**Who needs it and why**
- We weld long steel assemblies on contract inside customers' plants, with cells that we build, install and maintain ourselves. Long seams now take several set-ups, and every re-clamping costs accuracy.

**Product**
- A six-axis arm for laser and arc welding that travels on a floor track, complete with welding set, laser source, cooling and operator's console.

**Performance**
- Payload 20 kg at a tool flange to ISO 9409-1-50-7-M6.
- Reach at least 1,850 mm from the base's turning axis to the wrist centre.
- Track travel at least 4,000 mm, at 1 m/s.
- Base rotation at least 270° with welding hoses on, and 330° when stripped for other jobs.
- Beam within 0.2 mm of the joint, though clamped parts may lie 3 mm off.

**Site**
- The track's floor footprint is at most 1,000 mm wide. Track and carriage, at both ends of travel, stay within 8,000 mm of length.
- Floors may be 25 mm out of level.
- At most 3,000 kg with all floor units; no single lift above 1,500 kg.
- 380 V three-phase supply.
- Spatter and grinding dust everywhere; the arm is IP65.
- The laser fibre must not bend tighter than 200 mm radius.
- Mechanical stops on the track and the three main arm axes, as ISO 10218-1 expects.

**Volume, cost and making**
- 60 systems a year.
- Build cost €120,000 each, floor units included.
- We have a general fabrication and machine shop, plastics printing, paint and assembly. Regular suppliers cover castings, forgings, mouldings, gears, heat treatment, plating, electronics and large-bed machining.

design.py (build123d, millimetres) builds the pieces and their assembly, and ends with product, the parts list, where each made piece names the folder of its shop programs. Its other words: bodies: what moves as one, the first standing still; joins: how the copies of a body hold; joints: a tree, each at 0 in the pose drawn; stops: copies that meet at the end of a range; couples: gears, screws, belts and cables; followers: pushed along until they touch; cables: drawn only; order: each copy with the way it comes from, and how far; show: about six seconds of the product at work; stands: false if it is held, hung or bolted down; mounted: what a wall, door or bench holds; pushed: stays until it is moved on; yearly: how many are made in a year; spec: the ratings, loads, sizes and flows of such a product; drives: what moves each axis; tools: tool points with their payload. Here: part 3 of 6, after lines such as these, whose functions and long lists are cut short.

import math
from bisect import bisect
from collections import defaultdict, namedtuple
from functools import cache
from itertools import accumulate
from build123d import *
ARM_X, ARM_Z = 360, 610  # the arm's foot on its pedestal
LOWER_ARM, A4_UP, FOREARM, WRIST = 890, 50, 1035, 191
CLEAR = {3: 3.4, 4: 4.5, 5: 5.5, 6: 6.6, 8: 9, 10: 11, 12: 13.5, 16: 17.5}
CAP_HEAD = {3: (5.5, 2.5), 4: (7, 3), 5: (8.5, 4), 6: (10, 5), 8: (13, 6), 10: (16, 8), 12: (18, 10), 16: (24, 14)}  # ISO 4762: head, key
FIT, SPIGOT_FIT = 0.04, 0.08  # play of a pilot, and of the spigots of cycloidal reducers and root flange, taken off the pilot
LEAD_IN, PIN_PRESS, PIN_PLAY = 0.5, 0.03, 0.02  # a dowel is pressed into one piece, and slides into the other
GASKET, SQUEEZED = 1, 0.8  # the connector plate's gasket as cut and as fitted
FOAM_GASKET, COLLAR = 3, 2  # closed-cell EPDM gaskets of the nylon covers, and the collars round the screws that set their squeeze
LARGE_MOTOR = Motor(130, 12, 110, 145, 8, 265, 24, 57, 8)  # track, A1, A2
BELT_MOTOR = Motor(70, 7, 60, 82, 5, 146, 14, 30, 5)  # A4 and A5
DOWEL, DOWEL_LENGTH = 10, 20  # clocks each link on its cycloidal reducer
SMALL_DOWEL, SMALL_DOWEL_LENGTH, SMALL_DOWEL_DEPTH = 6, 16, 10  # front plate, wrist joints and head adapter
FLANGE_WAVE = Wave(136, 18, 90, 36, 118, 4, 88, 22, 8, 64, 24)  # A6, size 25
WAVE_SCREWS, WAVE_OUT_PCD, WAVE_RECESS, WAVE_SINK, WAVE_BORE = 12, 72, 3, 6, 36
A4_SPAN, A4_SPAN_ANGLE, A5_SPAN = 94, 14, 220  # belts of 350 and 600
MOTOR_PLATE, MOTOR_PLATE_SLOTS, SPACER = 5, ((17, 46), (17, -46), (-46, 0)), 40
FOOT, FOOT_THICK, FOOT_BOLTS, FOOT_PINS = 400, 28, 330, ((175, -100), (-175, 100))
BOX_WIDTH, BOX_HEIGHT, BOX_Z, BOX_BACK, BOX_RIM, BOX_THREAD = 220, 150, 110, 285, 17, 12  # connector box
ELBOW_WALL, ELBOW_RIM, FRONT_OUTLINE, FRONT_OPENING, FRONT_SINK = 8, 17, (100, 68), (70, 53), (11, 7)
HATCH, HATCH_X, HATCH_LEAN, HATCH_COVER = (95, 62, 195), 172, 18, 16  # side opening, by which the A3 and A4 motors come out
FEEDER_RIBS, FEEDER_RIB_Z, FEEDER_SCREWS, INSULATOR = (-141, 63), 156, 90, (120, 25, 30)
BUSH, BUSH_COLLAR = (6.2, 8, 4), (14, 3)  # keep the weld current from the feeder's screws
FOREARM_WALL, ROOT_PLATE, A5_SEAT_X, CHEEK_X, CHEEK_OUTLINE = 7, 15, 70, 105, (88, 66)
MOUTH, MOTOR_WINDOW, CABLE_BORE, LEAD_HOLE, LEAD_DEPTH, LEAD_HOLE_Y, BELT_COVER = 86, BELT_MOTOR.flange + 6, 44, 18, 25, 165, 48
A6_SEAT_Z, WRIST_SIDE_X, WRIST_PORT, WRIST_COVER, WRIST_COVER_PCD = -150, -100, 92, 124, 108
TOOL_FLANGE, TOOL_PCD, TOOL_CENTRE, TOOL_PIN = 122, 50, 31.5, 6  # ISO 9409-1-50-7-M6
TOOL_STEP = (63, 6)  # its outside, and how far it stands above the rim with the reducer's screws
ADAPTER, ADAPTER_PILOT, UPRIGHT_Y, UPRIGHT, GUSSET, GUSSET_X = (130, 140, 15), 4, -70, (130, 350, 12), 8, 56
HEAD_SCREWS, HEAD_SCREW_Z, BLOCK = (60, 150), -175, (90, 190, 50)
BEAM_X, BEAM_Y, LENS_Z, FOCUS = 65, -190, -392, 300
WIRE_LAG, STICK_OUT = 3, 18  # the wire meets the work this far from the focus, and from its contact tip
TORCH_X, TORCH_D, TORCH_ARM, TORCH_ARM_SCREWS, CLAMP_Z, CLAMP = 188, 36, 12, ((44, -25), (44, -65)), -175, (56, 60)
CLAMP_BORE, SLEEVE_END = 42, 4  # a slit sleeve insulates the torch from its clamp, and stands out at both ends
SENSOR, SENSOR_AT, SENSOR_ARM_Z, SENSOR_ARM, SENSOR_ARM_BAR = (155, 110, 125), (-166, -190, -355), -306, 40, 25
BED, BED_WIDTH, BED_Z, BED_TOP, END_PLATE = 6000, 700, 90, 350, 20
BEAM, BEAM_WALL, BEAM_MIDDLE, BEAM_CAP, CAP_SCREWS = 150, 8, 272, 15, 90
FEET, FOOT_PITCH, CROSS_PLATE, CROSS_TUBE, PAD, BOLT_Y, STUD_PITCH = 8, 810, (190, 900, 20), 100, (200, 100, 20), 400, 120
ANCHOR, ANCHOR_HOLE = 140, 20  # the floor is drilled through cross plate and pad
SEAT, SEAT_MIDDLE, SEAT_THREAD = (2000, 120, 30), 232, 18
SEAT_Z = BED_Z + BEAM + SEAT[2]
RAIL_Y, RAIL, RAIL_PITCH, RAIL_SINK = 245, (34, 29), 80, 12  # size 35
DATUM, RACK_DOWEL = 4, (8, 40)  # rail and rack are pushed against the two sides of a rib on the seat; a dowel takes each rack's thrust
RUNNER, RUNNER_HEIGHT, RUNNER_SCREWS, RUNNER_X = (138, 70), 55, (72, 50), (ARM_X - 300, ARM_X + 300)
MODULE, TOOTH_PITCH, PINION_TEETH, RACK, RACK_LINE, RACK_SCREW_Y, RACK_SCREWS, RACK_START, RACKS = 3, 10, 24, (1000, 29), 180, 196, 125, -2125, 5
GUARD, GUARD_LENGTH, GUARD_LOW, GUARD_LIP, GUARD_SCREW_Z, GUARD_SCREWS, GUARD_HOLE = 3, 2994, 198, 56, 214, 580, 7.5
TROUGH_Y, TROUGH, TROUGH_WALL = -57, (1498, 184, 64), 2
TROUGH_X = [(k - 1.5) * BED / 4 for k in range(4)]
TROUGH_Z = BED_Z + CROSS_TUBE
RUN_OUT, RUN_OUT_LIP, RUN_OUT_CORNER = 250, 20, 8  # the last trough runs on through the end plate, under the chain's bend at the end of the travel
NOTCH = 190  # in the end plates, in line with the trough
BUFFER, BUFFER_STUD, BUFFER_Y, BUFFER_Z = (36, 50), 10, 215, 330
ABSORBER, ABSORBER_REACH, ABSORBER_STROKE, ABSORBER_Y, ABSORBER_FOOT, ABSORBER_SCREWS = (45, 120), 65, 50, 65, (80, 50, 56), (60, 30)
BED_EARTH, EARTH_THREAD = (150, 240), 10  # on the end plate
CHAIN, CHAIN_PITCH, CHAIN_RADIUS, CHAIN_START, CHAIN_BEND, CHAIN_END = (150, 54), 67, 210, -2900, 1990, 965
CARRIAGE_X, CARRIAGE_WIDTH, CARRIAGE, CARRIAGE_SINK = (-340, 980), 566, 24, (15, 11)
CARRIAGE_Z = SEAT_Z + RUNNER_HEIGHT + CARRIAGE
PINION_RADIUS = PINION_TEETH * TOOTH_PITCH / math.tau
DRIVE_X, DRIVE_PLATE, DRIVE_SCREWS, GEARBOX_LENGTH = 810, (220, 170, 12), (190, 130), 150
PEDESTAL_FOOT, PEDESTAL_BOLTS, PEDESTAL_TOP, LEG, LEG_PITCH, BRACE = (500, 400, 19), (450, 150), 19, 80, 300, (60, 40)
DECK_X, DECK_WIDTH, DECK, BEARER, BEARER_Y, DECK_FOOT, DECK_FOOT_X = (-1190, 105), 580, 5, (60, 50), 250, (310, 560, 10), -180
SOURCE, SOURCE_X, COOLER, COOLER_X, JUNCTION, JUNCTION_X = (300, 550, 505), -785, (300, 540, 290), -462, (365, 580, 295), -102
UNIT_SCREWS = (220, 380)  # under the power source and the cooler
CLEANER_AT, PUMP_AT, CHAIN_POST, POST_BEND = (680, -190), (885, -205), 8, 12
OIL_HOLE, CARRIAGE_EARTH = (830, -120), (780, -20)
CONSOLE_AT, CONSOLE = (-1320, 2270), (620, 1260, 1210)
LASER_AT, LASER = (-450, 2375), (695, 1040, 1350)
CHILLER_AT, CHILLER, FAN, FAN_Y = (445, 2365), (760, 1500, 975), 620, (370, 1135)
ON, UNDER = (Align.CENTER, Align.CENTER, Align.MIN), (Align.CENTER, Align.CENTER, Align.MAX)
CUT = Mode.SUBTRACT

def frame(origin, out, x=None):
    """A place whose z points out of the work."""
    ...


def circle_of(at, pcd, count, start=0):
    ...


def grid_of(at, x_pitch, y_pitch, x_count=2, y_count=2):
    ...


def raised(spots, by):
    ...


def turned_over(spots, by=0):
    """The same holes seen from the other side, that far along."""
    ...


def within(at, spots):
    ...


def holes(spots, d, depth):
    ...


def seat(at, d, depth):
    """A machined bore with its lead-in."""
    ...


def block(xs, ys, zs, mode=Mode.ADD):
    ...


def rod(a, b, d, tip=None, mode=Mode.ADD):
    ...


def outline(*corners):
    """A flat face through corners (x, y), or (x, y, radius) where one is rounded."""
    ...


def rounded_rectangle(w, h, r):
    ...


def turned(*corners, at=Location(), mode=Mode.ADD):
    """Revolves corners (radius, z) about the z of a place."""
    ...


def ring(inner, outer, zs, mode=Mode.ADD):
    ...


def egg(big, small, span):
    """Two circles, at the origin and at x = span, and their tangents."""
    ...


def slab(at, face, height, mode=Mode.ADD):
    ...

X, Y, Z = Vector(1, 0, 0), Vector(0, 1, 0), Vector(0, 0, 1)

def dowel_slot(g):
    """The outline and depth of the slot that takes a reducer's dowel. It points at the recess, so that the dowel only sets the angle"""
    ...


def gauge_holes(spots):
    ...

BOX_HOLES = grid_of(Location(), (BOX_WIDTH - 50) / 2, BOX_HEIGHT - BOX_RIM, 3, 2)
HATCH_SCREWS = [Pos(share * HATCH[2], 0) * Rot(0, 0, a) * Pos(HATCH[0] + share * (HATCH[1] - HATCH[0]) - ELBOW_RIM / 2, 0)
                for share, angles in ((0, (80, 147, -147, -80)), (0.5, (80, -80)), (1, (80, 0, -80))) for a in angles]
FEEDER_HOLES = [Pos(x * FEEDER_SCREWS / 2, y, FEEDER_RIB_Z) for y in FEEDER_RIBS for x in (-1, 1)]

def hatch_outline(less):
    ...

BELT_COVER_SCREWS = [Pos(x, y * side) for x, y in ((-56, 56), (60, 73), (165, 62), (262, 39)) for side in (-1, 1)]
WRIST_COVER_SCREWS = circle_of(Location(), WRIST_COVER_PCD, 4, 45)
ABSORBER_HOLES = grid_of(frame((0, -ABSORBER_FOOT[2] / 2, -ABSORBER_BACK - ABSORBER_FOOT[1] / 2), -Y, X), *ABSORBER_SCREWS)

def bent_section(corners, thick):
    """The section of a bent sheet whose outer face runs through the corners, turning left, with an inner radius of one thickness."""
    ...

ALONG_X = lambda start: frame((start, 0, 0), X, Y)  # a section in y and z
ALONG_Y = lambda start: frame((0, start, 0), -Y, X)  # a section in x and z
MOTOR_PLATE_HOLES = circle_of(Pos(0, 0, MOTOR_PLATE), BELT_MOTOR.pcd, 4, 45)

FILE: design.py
@cache
def make_motor_plate():
    """Its slots let the motor slide to tension the belt."""
    with BuildPart() as plate:
        with BuildSketch():
            add(outline((38, -35, 4), (38, 35, 4), (26, 53, 4), (7, 53, 4), (-34, 34, 4), (-55, 6, 4), (-55, -6, 4), (-34, -34, 4), (7, -53, 4), (26, -53, 4)))
            Circle(BELT_MOTOR.pilot / 2 + 0.1, mode=CUT)
            with Locations(*MOTOR_PLATE_SLOTS):
                SlotOverall(CLEAR[5] + 4, CLEAR[5], mode=CUT)
        extrude(amount=MOTOR_PLATE)
        holes(MOTOR_PLATE_HOLES, BELT_MOTOR.screw, MOTOR_PLATE)
    return plate.part


COVER_WALL, COVER_SEAT = 3, 6


def gasket(outer, inner, spots, hole, thick):
    with BuildPart() as sheet:
        slab(Location(), outer, thick)
        slab(Location(), inner, thick, CUT)
        with Locations(*spots):
            Cylinder(hole / 2 + 3, thick, align=ON)
        holes(raised(spots, thick), hole, thick)
    return sheet.part


def collar_of(d):
    return CLEAR[d] + 4


def cheek_outline(less):
    return egg(CHEEK_OUTLINE[0] - less, CHEEK_OUTLINE[1] - 0.8 * less, A5_SPAN)


def make_connector_gasket():
    return gasket(rounded_rectangle(BOX_WIDTH, BOX_HEIGHT, 22), rounded_rectangle(BOX_WIDTH - 2 * BOX_RIM, BOX_HEIGHT - 2 * BOX_RIM, 10), BOX_HOLES, CLEAR[5], GASKET)


def make_hatch_gasket():
    return gasket(hatch_outline(0), hatch_outline(ELBOW_RIM), HATCH_SCREWS, collar_of(5) + 0.5, FOAM_GASKET)


def make_belt_gasket():
    return gasket(cheek_outline(0.5), cheek_outline(9), BELT_COVER_SCREWS, collar_of(4) + 0.5, FOAM_GASKET)


def make_wrist_gasket():
    return gasket(Face(Wire.make_circle(WRIST_COVER / 2)), Face(Wire.make_circle(WRIST_PORT / 2)), WRIST_COVER_SCREWS, collar_of(4) + 0.5, FOAM_GASKET)


def cover_screws(spots, d, height):
    """Collars that stand on the casting, and sunk seats, so that a cover's screws bear close to its rim."""
    with Locations(*spots):
        Cylinder(collar_of(d) / 2, COLLAR, align=UNDER)
    holes(raised(spots, height + 1), CLEAR[d], height + 1 + COLLAR)
    holes(raised(spots, height + 1), CAP_HEAD[d][0] + 1.5, height + 1 - COVER_SEAT)


@cache
def make_hatch_cover():
    with BuildPart() as cover:
        slab(Location(), hatch_outline(0), HATCH_COVER)
        fillet(cover.faces().sort_by(Axis.Z)[-1].edges(), 10)
        slab(Location(), hatch_outline(ELBOW_RIM), HATCH_COVER - COVER_WALL, CUT)
        cover_screws(HATCH_SCREWS, 5, HATCH_COVER)
    return cover.part


@cache
def make_belt_cover():
    shape = lambda z, less: Pos(0, 0, z) * cheek_outline(less)
    with BuildPart() as cover:
        loft([shape(0, 0.5), shape(18, 5), shape(36, 15), shape(BELT_COVER, 32)])
        loft([shape(0, 4.5), shape(17, 9), shape(34, 18), shape(BELT_COVER - COVER_WALL, 33)], mode=CUT)
        slab(Location(), cheek_outline(0.5) - cheek_outline(9), COVER_WALL)  # land for the gasket
        with Locations(*BELT_COVER_SCREWS):
            Cylinder(7.5, 26, align=ON)
        cover_screws(BELT_COVER_SCREWS, 4, BELT_COVER)
    return cover.part


@cache
def make_wrist_cover():
    with BuildPart() as cover:
        turned((0, 3), (WRIST_PORT / 2 - 2, 3), (WRIST_PORT / 2 - 2, 0), (WRIST_COVER / 2, 0), (WRIST_COVER / 2, COVER_SEAT, 3), (0, COVER_SEAT))
        cover_screws(WRIST_COVER_SCREWS, 4, COVER_SEAT)
    return cover.part


TOOL_THICK = WRIST + A6_SEAT_Z - FLANGE_WAVE.height + WAVE_RECESS
TOOL_RIM = TOOL_THICK - TOOL_STEP[1]
TOOL_HOLES = circle_of(Pos(0, 0, TOOL_THICK), TOOL_PCD, 8, 90)  # the first is for the pin
FLANGE_BOLTS, FLANGE_SINK = circle_of(Pos(0, 0, TOOL_THICK), WAVE_OUT_PCD, FLANGE_WAVE.out_count, 180 / FLANGE_WAVE.out_count), (10, WAVE_SINK + TOOL_STEP[1])
FLANGE_PIN, FLANGE_GAUGE = Pos(WAVE_OUT_PCD / 2, 0, TOOL_THICK), frame((0, -TOOL_FLANGE / 2, TOOL_RIM / 2), -Y)
INSULATOR_HOLES = grid_of(Pos(0, 0, INSULATOR[2]), FEEDER_SCREWS, 0, 2, 1)


@cache
def make_tool_flange():
    with BuildPart() as flange:
        r, step = TOOL_FLANGE / 2, TOOL_STEP[0] / 2
        turned((0, 0), (r - 1, 0), (r, 1), (r, TOOL_RIM - 1), (r - 1, TOOL_RIM), (step, TOOL_RIM), (step, TOOL_THICK), (0, TOOL_THICK))
        seat(frame((0, 0, 0), -Z), FLANGE_WAVE.output, WAVE_RECESS)
        holes([Pos(0, 0, TOOL_THICK)], TOOL_CENTRE, TOOL_THICK)
        holes(FLANGE_BOLTS, CLEAR[5], TOOL_THICK)
        holes(FLANGE_BOLTS, *FLANGE_SINK)
        holes(TOOL_HOLES[1:], 6, TOOL_THICK)
        holes(TOOL_HOLES[:1], TOOL_PIN, TOOL_THICK)
        slab(FLANGE_PIN, dowel_slot(FLANGE_WAVE)[0], -TOOL_THICK, CUT)
        gauge_holes([FLANGE_GAUGE])
    return flange.part


@cache
def make_feeder_insulator():
    with BuildPart() as bar:
        Box(*INSULATOR, align=ON)
        holes(INSULATOR_HOLES, CLEAR[6], INSULATOR[2])
    return bar.part


FEEDER = (165, FEEDER_RIBS[0] + 14, FEEDER_RIBS[1] - 14, 165)  # width, front, back, height
FEEDER_OUTLET = Vector(8, FEEDER[1] - 50, 92)
FEEDER_INLET = Vector(56, FEEDER[2] + 6, 48)  # weld current, gas, water and control
FEEDER_LID = (FEEDER[0] / 2 - 45, FEEDER[0] / 2), (FEEDER[1] + 5, FEEDER[2] - 5), (FEEDER[3] - 40, FEEDER[3])


@cache
def make_wire_feeder():
    w, front, back, h = FEEDER
    with BuildPart() as feeder:
        block((-w / 2, w / 2), (front, back), (0, h))
        chamfer(feeder.edges().filter_by(Axis.Y), 12)
        block(*FEEDER_LID, CUT)
        block((-INSULATOR[0] / 2, INSULATOR[0] / 2), (front - 26, back + 26), (0, 4))
        rod((FEEDER_OUTLET.X, front, FEEDER_OUTLET.Z), FEEDER_OUTLET, 56, 44)
        rod((-66, front, 70), (-66, front - 10, 70), 22)  # inching button
        for z in (h - 16, h - 80):  # wire inlet and control socket
            rod((-w / 2 + 22, back, z), (-w / 2 + 22, back + 55, z), 18)
        rod(FEEDER_INLET - Y * 6, FEEDER_INLET, 36)
        for y in (front + 35, back - 35):  # latches of the lid
            block((w / 2 - 80, w / 2 - 30), (y - 16, y + 16), (h, h + 7))
            block((w / 2, w / 2 + 4), (y - 16, y + 16), (h - 55, h - 25))
        for k in range(6):  # cooling slots
            block((-w / 2, -w / 2 + 2), (front + 30 + 22 * k, front + 38 + 22 * k), (35, h - 35), CUT)
        holes([Pos(spot.position.X, spot.position.Y, 4) for spot in FEEDER_HOLES], BUSH[1] + 0.2, 4)
    return feeder.part


@cache
def make_feeder_lid():
    with BuildPart() as lid:
        block(*FEEDER_LID)
        chamfer(lid.edges().filter_by(Axis.Y).group_by(Axis.X)[-1].sort_by(Axis.Z)[-1], 12)
    return lid.part


# ================================================================ welding head; the tool flange's face is z = 0
ADAPTER_HOLES = circle_of(frame((0, 0, -ADAPTER[2]), -Z, X), TOOL_PCD, 8, 90)
ADAPTER_PIN = turned_over(ADAPTER_HOLES[:1], -ADAPTER[2])
UPRIGHT_FRONT = UPRIGHT_Y - UPRIGHT[2]
HEAD_HOLES = grid_of(frame((0, UPRIGHT_Y, HEAD_SCREW_Z), Y, X), *HEAD_SCREWS)
HEAD_BACK = UPRIGHT_FRONT - BLOCK[2]
TORCH_ARM_HOLES = [frame((x, UPRIGHT_FRONT, z), -Y) for x, z in TORCH_ARM_SCREWS]
SENSOR_ARM_HOLES = grid_of(frame((0, UPRIGHT_Y, SENSOR_ARM_Z), Y, X), 70, 0, 2, 1)
BLOCK_HOLES = grid_of(Pos(0, 0, BLOCK[2]), *HEAD_SCREWS)


@cache
def make_head_adapter():
    with BuildPart() as plate:
        slab(Location(), rounded_rectangle(*ADAPTER[:2], 3), -ADAPTER[2])
        rod((0, 0, 0), (0, 0, ADAPTER_PILOT), TOOL_CENTRE - FIT)
        holes(ADAPTER_HOLES[1:], CLEAR[6], ADAPTER[2])
        holes(ADAPTER_PIN, SMALL_DOWEL - PIN_PRESS, SMALL_DOWEL_DEPTH)
    return plate.part


@cache
def make_head_upright():
    with BuildPart() as plate:
        slab(ALONG_Y(UPRIGHT_Y), Pos(0, -UPRIGHT[1] / 2) * rounded_rectangle(*UPRIGHT[:2], 3), UPRIGHT[2])
        holes(HEAD_HOLES, CLEAR[6], UPRIGHT[2])
        holes(TORCH_ARM_HOLES, 8, UPRIGHT[2])
        holes(SENSOR_ARM_HOLES, 6, UPRIGHT[2])
    return plate.part


@cache
def make_head_gusset():
    top = -ADAPTER[2]
    with BuildPart() as plate:
        slab(ALONG_X(-GUSSET / 2), outline((UPRIGHT_Y, top), (ADAPTER[1] / 2 - 4, top), (ADAPTER[1] / 2 - 4, top - 12), (-22, -110, 30), (-52, -270), (UPRIGHT_Y, -270)), GUSSET)
    return plate.part


@cache
def make_connecting_block():
    with BuildPart() as spacer:
        Box(*BLOCK, align=ON)
        holes(BLOCK_HOLES, CLEAR[6], BLOCK[2])
        slab(Pos(0, 0, BLOCK[2]), rounded_rectangle(BLOCK[0] - 24, HEAD_SCREWS[1] - 30, 12), -BLOCK[2], CUT)
    return spacer.part


CLAMP_BACK = UPRIGHT_FRONT - TORCH_ARM
CLAMP_SCREWS, CLAMP_THREAD, CLAMP_SLIT = 36, 16, 2
CLAMP_HOLES = grid_of(frame((TORCH_X, UPRIGHT_FRONT, CLAMP_Z), Y, X), 0, CLAMP_SCREWS, 1, 2)
TORCH_PIVOT = CLAMP_HOLES[0]


@cache
def make_torch_arm():
    """The torch swings about the upper screw; the lower one clamps it in a curved slot."""
    with BuildPart() as arm:
        with BuildSketch(Plane(ALONG_Y(UPRIGHT_FRONT))):
            add(outline((28, -12, 8), (28, -78, 8), (100, -78, 20), (TORCH_X - 30, CLAMP_Z + 20, 20), (TORCH_X - 30, CLAMP_Z - 38, 8), (TORCH_X + 30, CLAMP_Z - 38, 8), (TORCH_X + 30, CLAMP_Z + 50, 20), (110, -12, 20)))
            with BuildLine(mode=Mode.PRIVATE) as swing:
                CenterArc((TORCH_X, TORCH_PIVOT.position.Z), CLAMP_SCREWS, -105, 30)
            SlotArc(swing.edge(), 9, mode=CUT)
        extrude(amount=TORCH_ARM)
        holes(raised(TORCH_ARM_HOLES, TORCH_ARM), CLEAR[8], TORCH_ARM)
        holes([TORCH_PIVOT], CLEAR[8], TORCH_ARM)
    return arm.part


CLAMP_REACH = CLAMP_BACK - BEAM_Y
PINCH_SCREWS = grid_of(frame((CLAMP[0] / 2, -CLAMP_BORE / 2 - 8, 0), X, Y), 0, 30, 1, 2)
CLAMP_THREADS = grid_of(frame((0, CLAMP_REACH, 0), Y, X), 0, CLAMP_SCREWS, 1, 2)


def torch_clamp_outline():
    x, tip = CLAMP[0] / 2, -CLAMP_BORE / 2 - 17
    return outline((-x, CLAMP_REACH), (-x, tip, 4), (x, tip, 4), (x, CLAMP_REACH))


@cache
def make_torch_clamp():
    """Around the torch's axis."""
    w, h = CLAMP
    with BuildPart() as clamp:
        slab(Pos(0, 0, -h / 2), torch_clamp_outline(), h)
        holes([Pos(0, 0, h / 2)], CLAMP_BORE, h)
        block((-CLAMP_SLIT / 2, CLAMP_SLIT / 2), (-2 * TORCH_D, 0), (-h, h), CUT)
        holes(PINCH_SCREWS, CLEAR[6], w / 2)
        holes(raised(PINCH_SCREWS, -w / 2), 6, w / 2)
        holes(CLAMP_THREADS, 8, CLAMP_THREAD)
    return clamp.part


@cache
def make_torch_sleeve():
    """Its collar lies on the clamp, and its slit in line with the clamp's."""
    top = CLAMP[1] / 2
    with BuildPart() as liner:
        ring(TORCH_D, CLAMP_BORE - FIT, (-top - SLEEVE_END, top))
        ring(TORCH_D, CLAMP_BORE + 2 * SLEEVE_END, (top, top + SLEEVE_END))
        block((-CLAMP_SLIT / 2, CLAMP_SLIT / 2), (-CLAMP_BORE, 0), (-2 * top, 2 * top), CUT)
    return liner.part


TORCH_TOP, TORCH_NECK, TORCH_LEAN, CONTACT_TIP = -112, -322, 40, 80
TORCH_WAY = Vector(-math.sin(math.radians(TORCH_LEAN)), 0, -math.cos(math.radians(TORCH_LEAN)))
WIRE_END = Vector(BEAM_X + WIRE_LAG - TORCH_X, 0, LENS_Z - FOCUS)
TORCH_KNEE, TORCH_NOZZLE = WIRE_END - TORCH_WAY * (WIRE_END.X / TORCH_WAY.X), WIRE_END - TORCH_WAY * (STICK_OUT + CONTACT_TIP)


@cache
def make_torch_body():
    with BuildPart() as torch:
        r = (TORCH_D - 0.02) / 2
        turned((0, TORCH_TOP), (r, TORCH_TOP), (r, -235), (28, -240), (28, -275), (20, -285), (20, -305), (12, TORCH_NECK), (0, TORCH_NECK))
    return torch.part


@cache
def make_torch_neck():
    with BuildPart() as neck:
        with BuildLine() as path:
            FilletPolyline((0, 0, TORCH_NECK), TORCH_KNEE, TORCH_NOZZLE, radius=60)
        with BuildSketch(Plane.XY.offset(TORCH_NECK)):
            Circle(9)
        sweep(path=path.line)
    return neck.part


@cache
def make_torch_nozzle():
    with BuildPart() as nozzle:
        turned((0, 0), (13, 0), (13, 55), (10, 82), (8, 82), (9, 40), (3, 40), (2.5, CONTACT_TIP), (0, CONTACT_TIP), at=frame(TORCH_NOZZLE, TORCH_WAY))
    return nozzle.part


SENSOR_BACK = SENSOR_AT[1] + SENSOR[1] / 2
SENSOR_ARM_LEG, SENSOR_SINK = (-262, -218), (11, 50)
SENSOR_HOLES = [frame((SENSOR_ARM_LEG[1] - 12, UPRIGHT_Y + SENSOR_ARM_BAR, SENSOR_ARM_Z + z), Y) for z in (-11, 3)]


@cache
def make_sensor_arm():
    (a, b), back = SENSOR_ARM_LEG, UPRIGHT_Y + SENSOR_ARM_BAR
    with BuildPart() as arm:
        slab(Pos(0, 0, SENSOR_ARM_Z - SENSOR_ARM / 2), outline((a, back), (a, SENSOR_BACK), (b, SENSOR_BACK), (b, UPRIGHT_Y, 11), (50, UPRIGHT_Y), (50, back)), SENSOR_ARM)
        holes(raised(SENSOR_ARM_HOLES, SENSOR_ARM_BAR), CLEAR[6], SENSOR_ARM_BAR)
        holes(SENSOR_HOLES, CLEAR[6], back - SENSOR_BACK)
        holes(SENSOR_HOLES, *SENSOR_SINK)
    return arm.part


SENSOR_THREADS = within(Pos(-Vector(SENSOR_AT)), raised(SENSOR_HOLES, SENSOR_BACK - UPRIGHT_Y - SENSOR_ARM_BAR))


@cache
def make_seam_sensor():
    w, d, h = SENSOR
    with BuildPart() as sensor:
        Box(*SENSOR)
        chamfer(sensor.edges(), 3)
        slab(frame((0, -d / 2, 0), -Y, X), rounded_rectangle(w - 18, h - 18, 4), -1, CUT)
        holes([frame((x, 0, -h / 2), -Z) for x in (-40, 40)], 34, 4)  # windows of the line laser and the camera
        holes(SENSOR_THREADS, 6, 12)
    return sensor.part


HEAD_THREADS = raised(HEAD_HOLES, HEAD_BACK - UPRIGHT_Y)
COLLIMATOR = Vector(-10, -172, 0)
HEAD_FRONT = BEAM_Y - 38


@cache
def make_laser_head():
    with BuildPart() as head:
        block((-48, 48), (HEAD_BACK - 10, HEAD_BACK), (-400, -88))
        block((BEAM_X - 38, BEAM_X + 38), (HEAD_FRONT, HEAD_BACK - 8), (-440, -160))  # mirror, focus lens and protective glass
        block((-45, BEAM_X), (-210, HEAD_BACK - 8), (-150, -105))
        block((BEAM_X - 42, BEAM_X + 46), (HEAD_FRONT - 4, HEAD_BACK - 20), (-375, -318))  # water jacket
        for z in (-334, -346, -358):
            block((BEAM_X - 50, BEAM_X + 50), (HEAD_FRONT - 4, HEAD_FRONT - 2), (z, z - 3), CUT)
        turned((0, -440), (34, -440), (34, -470), (28, -474), (28, -492), (14, -522), (8, -522), (8, -480), (0, -480), at=Pos(BEAM_X, BEAM_Y))
        block((BEAM_X - 36, BEAM_X + 36), (BEAM_Y - 20, BEAM_Y + 44), (-500, -478))  # air knife
        rod((BEAM_X, BEAM_Y, -160), (BEAM_X, BEAM_Y, -105), 34)  # camera port
        rod(COLLIMATOR + Z * -400, COLLIMATOR + Z * -470, 46, 36)
        block((-30, 10), (-175, HEAD_BACK - 8), (-410, -398))
        for x in (-18, 18):  # water fittings
            rod((BEAM_X + x, HEAD_FRONT + 4, -456), (BEAM_X + x, HEAD_FRONT - 10, -456), 14)
            rod((BEAM_X + x, HEAD_FRONT + 4, -456), (BEAM_X + x, BEAM_Y, -456), 10)
        holes([Pos(COLLIMATOR + Y * -4)], 78, 105)  # room of the fibre socket
        holes(HEAD_THREADS, 6, 10)
    return head.part


@cache
def make_fibre_socket():
    with BuildPart() as socket:
        turned((0, -105), (38, -105), (38, -30), (32, -26), (32, -8), (14, -4), (14, 0), (0, 0), at=Pos(COLLIMATOR + Y * -4))
    return socket.part


@cache
def make_collimator():
    with BuildPart() as barrel:
        turned((0, -150), (27, -150), (27, -330), (20, -345), (20, -398), (0, -398), at=Pos(COLLIMATOR))
    return barrel.part


@cache
def make_focus_ring():
    with BuildPart() as collar:
        turned((27, -190), (29.5, -190), (29.5, -222), (27, -222), at=Pos(COLLIMATOR))
    return collar.part


@cache
def make_lens_drawer():
    with BuildPart() as drawer:
        block((-32, 32), (-7, 0), (-9, 9))
        chamfer(drawer.faces().sort_by(Axis.Y)[0].edges(), 1.5)
    return drawer.part


@cache
def make_wobble_motor():
    with BuildPart() as motor:
        turned((0, 0), (36, 0), (36, 14), (26, 18), (26, 44, 4), (0, 44), at=frame((BEAM_X, HEAD_FRONT, -262), -Y))
    return motor.part


# ================================================================ track bed
def tube_section(w, h, wall):
    """Cold-formed hollow section."""
    return rounded_rectangle(w, h, 2 * wall) - rounded_rectangle(w - 2 * wall, h - 2 * wall, wall)


def tube(w, h, wall, length):
    """Along x about its middle, w along y and h along z."""
    with BuildPart() as part:
        slab(ALONG_X(-length / 2), tube_section(w, h, wall), length)
    return part.part


BEAM_LENGTH = BED - 2 * BEAM_CAP
GUARD_HOLES_X = [(k - 2.5) * GUARD_SCREWS for k in range(6)]
BEAM_HOLES = [frame((x + side * BED / 4, -BEAM / 2, GUARD_SCREW_Z - BED_Z - BEAM / 2), -Y) for side in (-1, 1) for x in GUARD_HOLES_X]
TUBES = {"Cross tube": (CROSS_TUBE, CROSS_TUBE, 5, 2 * BEAM_MIDDLE - BEAM),
         "Pedestal leg": (LEG, LEG, 5, ARM_Z - CARRIAGE_Z - PEDESTAL_FOOT[2] - PEDESTAL_TOP),
         "Pedestal brace": (*BRACE, 4, LEG_PITCH - LEG),
         "Deck bearer": (*BEARER, 3, DECK_FOOT_X + DECK_FOOT[0] / 2 - DECK_X[0] - 30),
         "Deck stool": (*BEARER, 3, DECK_FOOT[0])}


def make_cross_tube():
    return tube(*TUBES["Cross tube"])


def make_pedestal_leg():
    return tube(*TUBES["Pedestal leg"])


def make_pedestal_brace():
    return tube(*TUBES["Pedestal brace"])


def make_deck_bearer():
    return tube(*TUBES["Deck bearer"])


def make_deck_stool():
    return tube(*TUBES["Deck stool"])


@cache
def make_side_beam():
    with BuildPart() as beam:
        slab(ALONG_X(-BEAM_LENGTH / 2), tube_section(BEAM, BEAM, BEAM_WALL), BEAM_LENGTH)
        holes(BEAM_HOLES, 6, BEAM_WALL)
    return beam.part


CAP_HOLES = grid_of(Pos(0, 0, BEAM_CAP), CAP_SCREWS, CAP_SCREWS)


@cache
def make_beam_cap():
    with BuildPart() as cap:
        slab(Location(), rounded_rectangle(BEAM - 4, BEAM - 4, 2 * BEAM_WALL - 2), BEAM_CAP)
        holes(CAP_HOLES, 12, BEAM_CAP)
    return cap.part


JACK_HOLES, STUD_HOLES = grid_of(Location(), 0, 2 * BOLT_Y, 1, 2), grid_of(Pos(0, 0, PAD[2]), STUD_PITCH, 0, 2, 1)


@cache
def make_cross_plate():
    with BuildPart() as plate:
        slab(Location(), rounded_rectangle(*CROSS_PLATE[:2], 25), -CROSS_PLATE[2])
        holes(JACK_HOLES, 20, CROSS_PLATE[2])
        holes(grid_of(Location(), STUD_PITCH, 2 * BOLT_Y), ANCHOR_HOLE, CROSS_PLATE[2])
    return plate.part


@cache
def make_foot_pad():
    with BuildPart() as pad:
        slab(Location(), rounded_rectangle(*PAD[:2], 18), PAD[2])
        holes(STUD_HOLES, ANCHOR_HOLE, PAD[2])
    return pad.part


SEAT_HOLES = [spot for y, pitch in ((RAIL_Y, RAIL_PITCH), (RACK_SCREW_Y, RACK_SCREWS)) for spot in grid_of(Pos(0, y - SEAT_MIDDLE), pitch, 0, SEAT[0] // pitch, 1)]
SEAT_PINS = grid_of(Pos(RACK_START + SEAT[0], RACK_SCREW_Y - SEAT_MIDDLE), RACK[0], 0, 2, 1)
SEAT_PIN_HOLE = (RACK_DOWEL[0] - PIN_PRESS, RACK_DOWEL[1] - RACK[1])
DATUM_Y = (RACK_LINE + RACK[1] - MODULE - SEAT_MIDDLE, RAIL_Y - RAIL[0] / 2 - SEAT_MIDDLE)


@cache
def make_rail_seat():
    with BuildPart() as bar:
        Box(*SEAT, align=UNDER)
        block((-SEAT[0] / 2, SEAT[0] / 2), DATUM_Y, (0, DATUM))
        holes(SEAT_HOLES, 8, SEAT_THREAD)
        holes(SEAT_PINS, *SEAT_PIN_HOLE)
    return bar.part


GUARD_SECTION = ((GUARD_LIP, BED_TOP), (0, BED_TOP), (0, GUARD_LOW))
TROUGH_SECTION = ((-TROUGH[1] / 2, TROUGH[2]), (-TROUGH[1] / 2, 0), (TROUGH[1] / 2, 0), (TROUGH[1] / 2, TROUGH[2]))
CHAIN_FOOT = (60, 90)  # length of the chain's end bracket, and its screws across
TROUGH_HOLES = grid_of(Pos(CHAIN_START - CHAIN_FOOT[0] / 2 - TROUGH_X[0], 0, TROUGH_WALL), 0, CHAIN_FOOT[1], 1, 2)


@cache
def make_rail_guard():
    with BuildPart() as guard:
        slab(ALONG_X(-GUARD_LENGTH / 2), bent_section(GUARD_SECTION, GUARD), GUARD_LENGTH)
        holes([frame((x, 0, GUARD_SCREW_Z), -Y) for x in GUARD_HOLES_X], GUARD_HOLE, GUARD)
    return guard.part


@cache
def make_chain_trough():
    with BuildPart() as trough:
        slab(ALONG_X(-TROUGH[0] / 2), bent_section(TROUGH_SECTION, TROUGH_WALL), TROUGH[0])
        holes(TROUGH_HOLES, CLEAR[6], TROUGH_WALL)
    return trough.part


@cache
def make_end_trough():
    """The last length of the trough. Its walls end with the bed; its floor runs on between two low lips, and rests in the end plate's notch."""
    (length, width, height), r = TROUGH, RUN_OUT_CORNER
    step, tip = length / 2, length / 2 + RUN_OUT
    with BuildPart() as trough:
        slab(ALONG_X(-step), bent_section(TROUGH_SECTION, TROUGH_WALL), length + RUN_OUT)
        slab(ALONG_Y(width / 2), outline((-step, 0), (tip, 0), (tip, RUN_OUT_LIP, r), (step, RUN_OUT_LIP, r), (step, height, r), (-step, height)), width, Mode.INTERSECT)
    return trough.part


END_HOLES = [spot for side in (-1, 1) for spot in grid_of(Pos(side * BEAM_MIDDLE, BED_Z + BEAM / 2, END_PLATE), CAP_SCREWS, CAP_SCREWS)]
BUFFER_HOLES, END_EARTH = grid_of(Pos(0, BUFFER_Z, END_PLATE), 2 * BUFFER_Y, 0, 2, 1), Pos(*BED_EARTH, END_PLATE)


@cache
def make_end_plate():
    """The notch lets the supply lines through on the left, and the trough with the energy chain's bend on the right."""
    w, a, b = BED_WIDTH / 2, TROUGH_Y - NOTCH / 2, TROUGH_Y + NOTCH / 2
    with BuildPart() as plate:
        slab(Location(), outline((-w, BED_Z, 3), (w, BED_Z, 3), (w, BED_TOP, 3), (b, BED_TOP, 3), (b, TROUGH_Z, 5), (a, TROUGH_Z, 5), (a, BED_TOP, 3), (-w, BED_TOP, 3)), END_PLATE)
        holes(END_HOLES, CLEAR[12] + 0.5, END_PLATE)
        holes(BUFFER_HOLES, 8, END_PLATE)
        holes([END_EARTH], 6, EARTH_THREAD)
    return plate.part


@cache
def make_end_buffer():
    with BuildPart() as buffer:
        turned((0, -BUFFER_STUD), (4, -BUFFER_STUD), (4, 0), (BUFFER[0] / 2, 0), (BUFFER[0] / 2, BUFFER[1], 6), (0, BUFFER[1]))
    return buffer.part


@cache
def make_track_switch():
    with BuildPart() as switch:
        slab(Location(), rounded_rectangle(RACK_SCREWS + 20, 20, 4), 5)
        block((-25, 25), (-16, 10), (0, 26))
        holes(grid_of(Pos(0, 0, 5), RACK_SCREWS, 0, 2, 1), CLEAR[8], 5)
    return switch.part


SWITCH_CAM, SWITCH_CAM_X, SWITCH_CAM_SCREWS = (360, 20, 25), 390, 280  # passes 4 over the switches, and damps a limit switch for the last 260 of the travel; the brake needs 183
SWITCH_CAM_HOLES = grid_of(Location(), SWITCH_CAM_SCREWS, 0, 2, 1)


@cache
def make_switch_cam():
    with BuildPart() as cam:
        Box(*SWITCH_CAM, align=UNDER)
        holes(SWITCH_CAM_HOLES, 8, SWITCH_CAM[2])
    return cam.part


CHAIN_LOW = CHAIN[1] / 2
CHAIN_HIGH = CHAIN_LOW + 2 * CHAIN_RADIUS


def chain_link_at(s):
    """The place on the chain's centre line, s from its fixed end."""
    along, arc = CHAIN_START + s - CHAIN_BEND, math.pi * CHAIN_RADIUS
    turn = min(max(along, 0), arc) / CHAIN_RADIUS
    x = CHAIN_BEND + min(along, 0) - max(along - arc, 0) + CHAIN_RADIUS * math.sin(turn)
    return Pos(x, 0, CHAIN_LOW + CHAIN_RADIUS * (1 - math.cos(turn))) * Rot(0, -math.degrees(turn), 0)

def chain_links(band, first, last):
    """Side bands with a seam at each link, and the cross bars."""
    w, h = CHAIN
    for y in (w / 2, 9 - w / 2):
        slab(ALONG_Y(y), band, 9)
    links = [chain_link_at(s) for s in range(int(first) + CHAIN_PITCH // 2, int(last) - 10, CHAIN_PITCH)]
    with Locations(*[link * Pos(0, 0, side * (h / 2 - 3)) for link in links for side in (-1, 1)]):
        Box(17, w - 16, 5)
    with Locations(*[link * Pos(CHAIN_PITCH / 2, side * w / 2, 0) for link in links[:-1] for side in (-1, 1)]):
        Box(2.5, 4, h + 4, mode=CUT)


def chain_bracket(x, z, way):
    block((x, x + way * CHAIN_FOOT[0]), (-CHAIN[0] / 2, CHAIN[0] / 2), (z, z + 4))
    for y in (CHAIN[0] / 2, 9 - CHAIN[0] / 2):
        block((x, x + way * CHAIN_FOOT[0]), (y - 9, y), (z, z + CHAIN[1]))
    holes(grid_of(Pos(x + way * CHAIN_FOOT[0] / 2, 0, z + 4), 0, CHAIN_FOOT[1], 1, 2), CLEAR[6], 4)


@cache
def make_chain_lying():
    """The lower run, in the trough."""
    with BuildPart() as chain:
        chain_links(outline((CHAIN_START, 0), (CHAIN_BEND, 0), (CHAIN_BEND, CHAIN[1]), (CHAIN_START, CHAIN[1])), 0, CHAIN_BEND - CHAIN_START)
        chain_bracket(CHAIN_START, 0, -1)
    return chain.part


@cache
def make_chain_loop():
    """The bend and the upper run, which go with the carriage."""
    middle, end = CHAIN_LOW + CHAIN_RADIUS, CHAIN_END + CHAIN_FOOT[0] / 2
    with BuildSketch() as band:
        with BuildLine():
            for r in (CHAIN_RADIUS + CHAIN_LOW, CHAIN_RADIUS - CHAIN_LOW):
                ThreePointArc((CHAIN_BEND, middle - r), (CHAIN_BEND + r, middle), (CHAIN_BEND, middle + r))
                Line((CHAIN_BEND, middle + r), (end, middle + r))
            Line((CHAIN_BEND, 0), (CHAIN_BEND, CHAIN[1]))
            Line((end, CHAIN_HIGH - CHAIN_LOW), (end, CHAIN_HIGH + CHAIN_LOW))
        make_face()
    with BuildPart() as chain:
        chain_links(band.face(), CHAIN_BEND - CHAIN_START, 2 * CHAIN_BEND - CHAIN_START - end + math.pi * CHAIN_RADIUS)
        chain_bracket(end, CHAIN_HIGH - CHAIN_LOW, -1)
    return chain.part


# ================================================================ carriage; its top face is z = 0, and x and y are the product's
DRIVE_Y = RACK_LINE - PINION_RADIUS
CARRIAGE_RUNNER_HOLES = [spot for x in RUNNER_X for y in (-RAIL_Y, RAIL_Y) for spot in grid_of(Pos(x, y), *RUNNER_SCREWS)]
CAM_AT = Pos(SWITCH_CAM_X, 3 - RACK_SCREW_Y)
CARRIAGE_SUNK_HOLES = CARRIAGE_RUNNER_HOLES + within(CAM_AT, SWITCH_CAM_HOLES)
PEDESTAL_HOLES = grid_of(Location(), *PEDESTAL_BOLTS, 2, 3)
DRIVE_HOLES = grid_of(Location(), *DRIVE_SCREWS)
DECK_FOOT_HOLES = grid_of(Pos(DECK_FOOT_X, 0), 240, 300)
CLEANER_HOLES = grid_of(Location(), 104, 130)
PUMP_HOLES = grid_of(Pos(0, 0), 160, 80)
POST_X, POST_WIDTH, POST_FOOT, POST_HEAD = CHAIN_END - 40, 140, 60, 70
POST_HOLES = grid_of(Pos(POST_X - 34, TROUGH_Y), 0, CHAIN_FOOT[1], 1, 2)
PINION_GUARD, GUARD_FLANGE, GUARD_AT = (112, 75, 3), (150, 5), Pos(DRIVE_X, DRIVE_Y - 5)  # bore, depth and wall
PINION_GUARD_HOLES, OIL_INLET = circle_of(Location(), GUARD_FLANGE[0] - 16, 4, 180)[:3], Rot(0, 0, -110) * frame((PINION_GUARD[0] / 2 + 6, 0, -34), X)
ABSORBERS = [frame((x, ABSORBER_Y, -CARRIAGE - ABSORBER_FOOT[2] / 2), X * way, Y * way) for x, way in zip(CARRIAGE_X, (-1, 1))]
ABSORBER_BOLTS = [spot for at in ABSORBERS for spot in within(at, ABSORBER_HOLES)]
# The far runner blocks are pushed against two dowels each
RUNNER_PINS = [spot for x in RUNNER_X for spot in grid_of(frame((x, RAIL_Y - (RUNNER[1] + DOWEL) / 2, -CARRIAGE), -Z, X), RUNNER_SCREWS[0], 0, 2, 1)]
CARRIAGE_THREADS = {12: within(Pos(ARM_X, 0), PEDESTAL_HOLES), 10: within(Pos(DRIVE_X, DRIVE_Y), DRIVE_HOLES) + DECK_FOOT_HOLES + turned_over(ABSORBER_BOLTS, -ABSORBER_FOOT[2] - CARRIAGE),
                    8: within(Pos(CLEANER_AT), CLEANER_HOLES) + within(Pos(PUMP_AT), PUMP_HOLES) + POST_HOLES,
                    6: [*within(GUARD_AT, PINION_GUARD_HOLES), Pos(CARRIAGE_EARTH)], 16: grid_of(Pos(170, 0), 700, 320)}  # M16 for lifting eyes
DRIVE_SEAT = Pos(0, 0, DRIVE_PLATE[2])
GEARBOX_HOLES = circle_of(DRIVE_SEAT, LARGE_MOTOR.pcd, 4, 45)
ARM_BOLTS, ARM_PINS = grid_of(Location(), FOOT_BOLTS, FOOT_BOLTS), [Pos(spot) for spot in FOOT_PINS]


@cache
def make_carriage_plate():
    with BuildPart() as plate:
        slab(Pos(sum(CARRIAGE_X) / 2, 0), rounded_rectangle(CARRIAGE_X[1] - CARRIAGE_X[0], CARRIAGE_WIDTH, 15), -CARRIAGE)
        for x, length in ((DECK_FOOT_X, 190), (ARM_X, 260)):  # windows
            slab(Pos(x, 0), rounded_rectangle(length, 230, 30), -CARRIAGE, CUT)
        slab(GUARD_AT, rounded_rectangle(96, 108, 40), -CARRIAGE, CUT)
        holes([Pos(OIL_HOLE)], 26, CARRIAGE)
        holes(CARRIAGE_SUNK_HOLES, CLEAR[8], CARRIAGE)
        holes(CARRIAGE_SUNK_HOLES, *CARRIAGE_SINK)
        for d, spots in CARRIAGE_THREADS.items():
            holes(spots, d, CARRIAGE)
        holes(RUNNER_PINS, DOWEL - PIN_PRESS, DOWEL_LENGTH / 2 + LEAD_IN)
    return plate.part


@cache
def make_drive_plate():
    """Its slots set the pinion's mesh."""
    with BuildPart() as plate:
        with BuildSketch():
            RectangleRounded(*DRIVE_PLATE[:2], 8)
            with Locations(*DRIVE_HOLES):
                SlotOverall(CLEAR[10] + 8, CLEAR[10], rotation=90, mode=CUT)
        extrude(amount=DRIVE_PLATE[2])
        seat(DRIVE_SEAT, LARGE_MOTOR.pilot, DRIVE_PLATE[2])
        holes(GEARBOX_HOLES, LARGE_MOTOR.screw, DRIVE_PLATE[2])
    return plate.part


@cache
def make_pinion_guard():
    """A cup under the carriage, open only where the rack passes."""
    (bore, depth, wall), (flange, thick) = PINION_GUARD, GUARD_FLANGE
    with BuildPart() as cup:
        turned((bore / 2, 0), (flange / 2, 0), (flange / 2, -thick), (bore / 2 + wall, -thick), (bore / 2 + wall, -depth, 6), (0, -depth), (0, wall - depth), (bore / 2, wall - depth, 3))
        block((-flange, flange), (SEAT_MIDDLE - SEAT[1] / 2 - 3 - GUARD_AT.position.Y, flange), (-depth, SEAT_Z + RACK[1] + 4 - CARRIAGE_Z + CARRIAGE), CUT)
        holes(PINION_GUARD_HOLES, CLEAR[6], thick)
        holes([OIL_INLET], 5, 3 * wall)
    return cup.part


@cache
def make_pedestal_foot():
    with BuildPart() as plate:
        slab(Location(), rounded_rectangle(*PEDESTAL_FOOT[:2], 10), PEDESTAL_FOOT[2])
        slab(Location(), rounded_rectangle(180, 180, 30), PEDESTAL_FOOT[2], CUT)
        holes(raised(PEDESTAL_HOLES, PEDESTAL_FOOT[2]), CLEAR[12], PEDESTAL_FOOT[2])
    return plate.part


@cache
def make_pedestal_top():
    with BuildPart() as plate:
        slab(Location(), rounded_rectangle(FOOT, FOOT, 10), -PEDESTAL_TOP)
        holes([Location()], 180, PEDESTAL_TOP)
        holes(ARM_BOLTS, 16, PEDESTAL_TOP)
        holes(ARM_PINS, DOWEL - PIN_PRESS, DOWEL_LENGTH / 2)
    return plate.part


@cache
def make_deck_foot():
    with BuildPart() as plate:
        slab(Pos(DECK_FOOT_X, 0), rounded_rectangle(*DECK_FOOT[:2], 4), DECK_FOOT[2])
        slab(Pos(DECK_FOOT_X, 0), rounded_rectangle(190, 230, 30), DECK_FOOT[2], CUT)
        holes(raised(DECK_FOOT_HOLES, DECK_FOOT[2]), CLEAR[10], DECK_FOOT[2])
    return plate.part


UNIT_HOLES = grid_of(frame((0, 0, 0), -Z, X), *UNIT_SCREWS)
JUNCTION_HOLES = grid_of(Location(), JUNCTION[0] + 22, 400)
DECK_THREADS = within(Pos(JUNCTION_X, 0), JUNCTION_HOLES)


@cache
def make_deck():
    with BuildPart() as plate:
        slab(Pos(sum(DECK_X) / 2, 0), rounded_rectangle(DECK_X[1] - DECK_X[0], DECK_WIDTH, 5), -DECK)
        holes(DECK_FOOT_HOLES, 24, DECK)  # let the foot's screws through
        holes([spot for x in (SOURCE_X, COOLER_X) for spot in grid_of(Pos(x, 0), *UNIT_SCREWS)], CLEAR[8], DECK)
        holes(DECK_THREADS, 5, DECK)
    return plate.part


POST_HEIGHT = TROUGH_Z + TROUGH_WALL + CHAIN_HIGH - CHAIN_LOW - CARRIAGE_Z


@cache
def make_chain_post():
    """A Z of sheet: its foot looks back along the carriage, and its head carries the chain's moving end."""
    t, r = CHAIN_POST, POST_BEND
    with BuildPart() as post:
        slab(ALONG_Y(POST_WIDTH / 2), outline((-POST_FOOT, 0), (t, 0, r + t), (t, POST_HEIGHT - t, r), (POST_HEAD, POST_HEIGHT - t), (POST_HEAD, POST_HEIGHT),
                                              (0, POST_HEIGHT, r + t), (0, t, r), (-POST_FOOT, t)), POST_WIDTH)
        holes(within(Pos(-POST_X, -TROUGH_Y, t), POST_HOLES), CLEAR[8], t)
        holes(grid_of(Pos(CHAIN_END - POST_X, 0, POST_HEIGHT), 0, CHAIN_FOOT[1], 1, 2), CLEAR[6], t)
    return post.part


# ================================================================ bought units on the carriage; each stands on z = 0 and faces -y
def source_side(low, high, front=0):
    """The power source's side view between two heights; its panel leans back."""
    _, d, h = SOURCE
    return outline((-d / 2 + front, low), (d / 2, low), (d / 2, high), (-d / 2 + front + 45 * (high - 300) / (h - 300), high), (-d / 2 + front, 300))


SOURCE_PANEL = frame((0, -SOURCE[1] / 2 + 45 * 85 / (SOURCE[2] - 300), 385), (0, 300 - SOURCE[2], 45), X)


@cache
def make_power_source():
    w, d, h = SOURCE
    with BuildPart() as case:
        slab(ALONG_X(-w / 2), source_side(25, h - 55, 14), w)
        with Locations(*grid_of(Location(), w - 50, d - 90)):
            Box(44, 50, 25, align=ON)
        with Locations(*grid_of(Location(), *UNIT_SCREWS)):
            Cylinder(14, 25, align=ON)
        block((-52, 52), (-d / 2 + 2, -d / 2 + 14), (42, 290))
        for z in range(60, 280, 18):  # louvres
            block((-44, 44), (-d / 2 + 2, -d / 2 + 5), (z, z + 7), CUT)
        holes(UNIT_HOLES, 8, 16)
    return case.part


@cache
def make_power_source_top():
    w, d, h = SOURCE
    with BuildPart() as top:
        slab(ALONG_Y(d / 2), outline((-w / 2, h - 55), (w / 2, h - 55), (w / 2, h - 30), (w / 2 - 45, h), (45 - w / 2, h), (-w / 2, h - 30)), d)
        slab(ALONG_X(-w / 2), source_side(25, h), w, Mode.INTERSECT)
        with BuildPart() as bezel:
            slab(ALONG_X(-w / 2), source_side(25, h - 55), w)
            slab(ALONG_X(-w / 2), source_side(25, h - 55, 14), w, CUT)
            block((-w, w), (0, d), (0, h), CUT)
            slab(ALONG_Y(0), outline((-54, 40), (54, 40), (54, 280), (w / 2 - 16, 305), (w / 2 - 16, h - 55), (16 - w / 2, h - 55), (16 - w / 2, 305), (-54, 280)), d, CUT)
            for side in (-1, 1):
                slab(ALONG_Y(0) * Pos(side * 100, 160), rounded_rectangle(58, 220, 14), d, CUT)
        for x, y in ((-60, d / 2 - 45), (60, 95 - d / 2)):  # lifting eyes
            with Locations(Pos(x, y, h + 15) * Rot(0, 90, 0)):
                Torus(15, 4)
            turned((0, 0), (9, 0), (9, 6, 3), (0, 6), at=Pos(-x, y, h))  # the lid's screws
    return top.part


@cache
def make_power_source_panel():
    with BuildPart() as panel:
        lean = (SOURCE[2] - 300) / math.hypot(45, SOURCE[2] - 300)
        slab(SOURCE_PANEL * Pos(0, 0, -14 * lean), outline((-70, -84), (70, -84), (122, -62), (122, 62), (-122, 62), (-122, -62)), 8)
        with Locations(*grid_of(SOURCE_PANEL * Pos(0, -25, -7), 34, 30, 6, 2)):
            Box(16, 12, 3, align=ON)
        with Locations(SOURCE_PANEL * Pos(90, 32, -7)):
            Cylinder(15, 18, align=ON)
    return panel.part


@cache
def make_welding_socket():
    with BuildPart() as socket:
        turned((0, 0), (20, 0), (20, 10), (14, 12), (14, 18), (7, 18), (7, 4), (0, 4))
    return socket.part


@cache
def make_torch_cooler():
    w, d, h = COOLER
    with BuildPart() as case:
        block((-w / 2, w / 2), (30 - d / 2, d / 2), (0, h - 8))
        rod((40, -d / 2 + 22, 95), (40, -d / 2 + 22, 250), 84)  # sight tank
        rod((40, -d / 2 + 22, 250), (40, -d / 2 + 22, 272), 66)
        for x in (-20, 50):  # hose couplings
            rod((x, 30 - d / 2, 62), (x, 4 - d / 2, 62), 20)
        with Locations(*grid_of(Pos(0, 0, h - 8), w - 60, d - 110)):
            Cylinder(12, 8, align=ON)
        holes(UNIT_HOLES, 8, 16)
    return case.part


@cache
def make_torch_cooler_front():
    w, d, h = COOLER
    with BuildPart() as bezel:
        slab(ALONG_Y(30 - d / 2), outline((-w / 2, 0), (w / 2, 0), (w / 2, h), (w / 2 - 48, h), (w / 2 - 48, 24), (70 - w / 2, 24), (70 - w / 2, h), (-w / 2, h)), 30)
        block((60 - w / 2, w / 2 - 40), (30 - d / 2, 18 - d / 2), (h - 14, h))
        chamfer(bezel.edges().filter_by(Axis.Z).group_by(Axis.Y)[0].filter_by(lambda e: abs(e.center().X) > w / 2 - 1), 14)
    return bezel.part


# Cable glands of the junction box, each with its cable's diameter. Water, gas, weld current, wire and fibre pass outside it
ENTRIES = {**{name: (frame((JUNCTION[0] / 2 - 2, y, 38), X), d) for name, y, d in (("mains", -70, 18), ("bus", -30, 8), ("service", 5, 10), ("head", 40, 9))},
           **{name: (frame((x, JUNCTION[1] / 2 - 2, z), Y), d) for name, x, z, d in (("source", -60, 200, 22), ("cooler", -130, 150, 10))}}


@cache
def make_junction_box():
    w, d, h = JUNCTION
    with BuildPart() as box:
        Box(w, d, h, align=ON)
        fillet(box.edges().filter_by(Axis.Z), 5)
        block((-w / 2 + 2, w / 2 - 2), (-d / 2 + 2, d / 2 - 2), (2, h - 2), CUT)
        block((w / 2 - 72, w / 2 - 48), (-d / 2 - 8, -d / 2), (125, 200))  # door lock
        slab(frame((0, -d / 2, h / 2), -Y, X), rounded_rectangle(w - 20, h - 20, 5) - rounded_rectangle(w - 24, h - 24, 3), -1, CUT)  # the door's seam
        with Locations(*grid_of(Location(), w + 10, 400)):
            Box(30, 30, 3, align=ON)
        holes(raised(JUNCTION_HOLES, 3), CLEAR[5], 3)
        for at, cable_d in ENTRIES.values():
            rod(at.position, (at * Pos(0, 0, 20)).position, cable_d + 14)
            holes(raised([at], 20), cable_d + 1, 20)
    return box.part


SPRAY_HEAD, SPRAY_STEM = Pos(-64, 28, 545), ((0, 0), (8, 0), (8, -10), (12, -10), (12, -16), (0, -16))


@cache
def make_torch_cleaner():
    """Reamer, nozzle clamp, sprayer and wire cutter on their stand."""
    with BuildPart() as cleaner:
        slab(Location(), rounded_rectangle(128, 156, 8), 10)
        turned((0, 10), (64, 10), (64, 115), (54, 130), (54, 325), (0, 325))
        block((-92, 30), (-70, 55), (325, 545))
        block((30, 92), (-60, 45), (335, 470))
        block((30, 78), (-74, -60), (380, 455))
        for z in (395, 418, 441):
            rod((54, -74, z), (54, -84, z), 14)
        rod((40, 0, 470), (40, 0, 560), 84)
        turned((22, 560), (56, 560), (56, 582), (22, 582), at=Pos(20, 5))
        block((-20, 40), (-30, 30), (540, 562))
        rod((88, -20, 470), (88, -20, 560), 10)
        rod((88, -20, 560), (88, -20, 605), 22)
        rod((-92, -20, 505), (-128, -20, 505), 56)  # clamp cylinder
        holes(raised(CLEANER_HOLES, 10), CLEAR[8], 10)
        turned(*SPRAY_STEM, at=SPRAY_HEAD, mode=CUT)
    return cleaner.part


@cache
def make_cleaner_spray_head():
    with BuildPart() as head:
        Box(46, 46, 60, align=ON)
        chamfer(head.edges().group_by(Axis.Z)[-1], 4)
        turned(*SPRAY_STEM)
    return head.part


@cache
def make_lubrication_pump():
    with BuildPart() as pump:
        slab(Location(), rounded_rectangle(184, 104, 6), 4)
        loft([Pos(-8, 0, 4) * rounded_rectangle(112, 100, 18), Pos(-8, 0, 190) * rounded_rectangle(140, 122, 20)])
        slab(Pos(-8, 0, 190), rounded_rectangle(154, 134, 16), 14)
        slab(Pos(-8, 0, 204), rounded_rectangle(118, 96, 10), 88)
        rod((-8, 0, 292), (-8, 0, 308), 70)
        block((88, 92), (-28, 28), (0, 200))
        block((60, 92), (-28, 28), (192, 200))
        for x in (-40, 24):  # gauge and outlet
            rod((x, -48, 240), (x, -64, 240), 30)
        holes(raised(PUMP_HOLES, 4), CLEAR[8], 4)
    return pump.part


# ================================================================ bought floor units; the middle of each one's front is on the origin
CONSOLE_LOW, CONSOLE_DOOR = 80, 75
CONSOLE_DESK = frame((0, CONSOLE_DOOR + 160, CONSOLE[2] + 150), (0, -100, 320), X)


@cache
def make_console_body():
    w, d, h = CONSOLE
    with BuildPart() as body:
        slab(ALONG_X(-w / 2), outline((CONSOLE_DOOR, CONSOLE_LOW), (d, CONSOLE_LOW), (d, h - 40), (520, h + 55), (CONSOLE_DOOR + 320, h + 200), (CONSOLE_DOOR, h + 100)), w)
        slab(frame((0, (d + 520) / 2, h + 7.5), (0, 95, d - 520), X), rounded_rectangle(w - 30, d - 550, 10), -6, CUT)  # sunk lid
        for x in (-165, 165):  # handles
            block((x - 100, x + 100), (CONSOLE_DOOR - 45, CONSOLE_DOOR), (h + 45, h + 75))
            block((x - 75, x + 75), (CONSOLE_DOOR - 25, CONSOLE_DOOR), (h + 45, h + 75), CUT)
        for z in (CONSOLE_LOW + 150, h - 170):  # hinges
            rod((-w / 2 - 8, CONSOLE_DOOR + 8, z - 60), (-w / 2 - 8, CONSOLE_DOOR + 8, z + 60), 30)
        with Locations(*grid_of(Pos(0, d / 2 + 40, CONSOLE_LOW), w - 110, d - 280)):  # castors
            Box(60, 60, 20, align=UNDER)
            with Locations(Pos(0, 0, 38 - CONSOLE_LOW) * Rot(0, 90, 0)):
                Cylinder(38, 34)
    return body.part


@cache
def make_console_door():
    w, _, h = CONSOLE
    with BuildPart() as door:
        slab(Pos(0, 0, CONSOLE_LOW), outline((30 - w / 2, 0), (w / 2, 0), (w / 2, CONSOLE_DOOR), (8 - w / 2, CONSOLE_DOOR), (8 - w / 2, 30)), h - CONSOLE_LOW)
    return door.part


@cache
def make_console_vent():
    """On the plane of a side wall, x toward the rear."""
    _, d, _ = CONSOLE
    with BuildPart() as panel:
        slab(Location(), outline((-d / 2 + 75, CONSOLE_LOW + 15, 30), (d / 2 - 75, CONSOLE_LOW + 15, 30), (d / 2 - 75, 890, 30), (-d / 2 + 75, 890, 30)), 8)
        with Locations(*[spot * Rot(0, 0, 45) for spot in grid_of(Pos(0, 490, 8), 56, 56, 17, 12)]):
            Box(52, 18, 7, align=UNDER, mode=CUT)
    return panel.part


@cache
def make_console_desk():
    with BuildPart() as desk:
        slab(CONSOLE_DESK, rounded_rectangle(CONSOLE[0] - 40, 300, 10), 4)
        with Locations(*[CONSOLE_DESK * Pos(x, 10) for x in (165, 235)]):
            Cylinder(15, 14, align=ON)
    return desk.part


@cache
def make_console_screen():
    with BuildPart() as screen:
        slab(CONSOLE_DESK * Pos(-130, 0, 4), rounded_rectangle(250, 220, 8), 10)
        slab(CONSOLE_DESK * Pos(-130, 0, 14), rounded_rectangle(180, 150, 2), -3, CUT)
    return screen.part


@cache
def make_emergency_stop():
    with BuildPart() as button:
        turned((0, 0), (16, 0), (16, 22), (26, 24), (26, 38, 8), (0, 40), at=CONSOLE_DESK * Pos(70, 10, 4))
    return button.part


@cache
def make_laser_cabinet():
    w, d, h = LASER
    with BuildPart() as cabinet:
        block((6 - w / 2, w / 2 - 6), (6, d - 6), (40, h - 10))
        with Locations(*grid_of(Pos(0, d / 2), w - 135, d - 110)):  # corner posts
            Box(135, 110, h - 10, align=ON)
        block((-w / 2, w / 2), (0, d), (h - 12, h))
        slab(frame((10, 6, 260), -Y, X), rounded_rectangle(340, 225, 6), -3, CUT)  # service flap
    return cabinet.part


@cache
def make_laser_display():
    with BuildPart() as display:
        slab(frame((15, 6, 1103), -Y, X), rounded_rectangle(275, 135, 3), 4)
    return display.part


@cache
def make_chiller():
    w, d, h = CHILLER
    with BuildPart() as chiller:
        block((-w / 2, w / 2), (0, d), (95, h))
        fillet(chiller.edges().filter_by(Axis.Z), 18)
        with Locations(*grid_of(Pos(0, d / 2), w - 70, d - 70)):
            Box(55, 55, 95, align=ON)
            Box(80, 80, 6, align=ON)
        block((50 - w / 2, w / 2 - 50), (50, d - 50), (h - 6, h), CUT)
        for low, high in ((140, 828), (836, h - 45)):  # front panels
            block((55 - w / 2, w / 2 - 55), (0, 4), (low, high), CUT)
        for side in (-1, 1):
            block((side * w / 2, side * (w / 2 - 8)), (70, d - 70), (140, h - 45), CUT)
        block((75, 175), (-6, 4), (650, 712))  # temperature controller
        block((85, 165), (-6, -4), (662, 700), CUT)
        block((-135, -55), (0, 4), (658, 708))  # the switch's plate
        with Locations(*grid_of(Pos(0, d / 2, h), w - 60, d - 60), *grid_of(frame((0, 4, 880), -Y, X), w - 160, 0, 2, 1)):  # screws of the top frame and the upper panel
            Cylinder(8, 5, align=ON)
        rod((-114, 4, 683), (-114, -12, 683), 26)
    return chiller.part


@cache
def make_chiller_filter():
    _, d, h = CHILLER
    with BuildPart() as panel:
        block((71 - d / 2, d / 2 - 71), (141, h - 46), (0, 6))
        with Locations(*grid_of(Pos(0, 500, 6), 300, 22, 4, 26)):
            Box(270, 11, 5, align=UNDER, mode=CUT)
    return panel.part


@cache
def make_chiller_fan():
    with BuildPart() as fan:
        turned((FAN / 2 - 8, 0), (FAN / 2, 0), (FAN / 2, 105), (FAN / 2 - 8, 105))
        rod((0, 0, 0), (0, 0, 112), 130)
        holes([Pos(0, 0, 112)], 104, 3)
        rod((0, 0, 0), (0, 0, 3), FAN - 4)
        with Locations(*circle_of(Location(), FAN + 8, 4, 45)):  # the guard's legs
            Box(14, 24, 107, align=ON)
        with Locations(*[spot * Rot(25, 0, 0) for spot in circle_of(Pos(0, 0, 50), 330, 5)]):  # blades
            Box(235, 150, 4)
        with Locations(*circle_of(Pos(0, 0, 102), FAN / 2 + 50, 4, 45)):  # guard
            Box(FAN / 2 - 54, 12, 10)
        for d in range(170, FAN - 20, 40):
            ring(d, d + 10, (103, 108))
    return fan.part
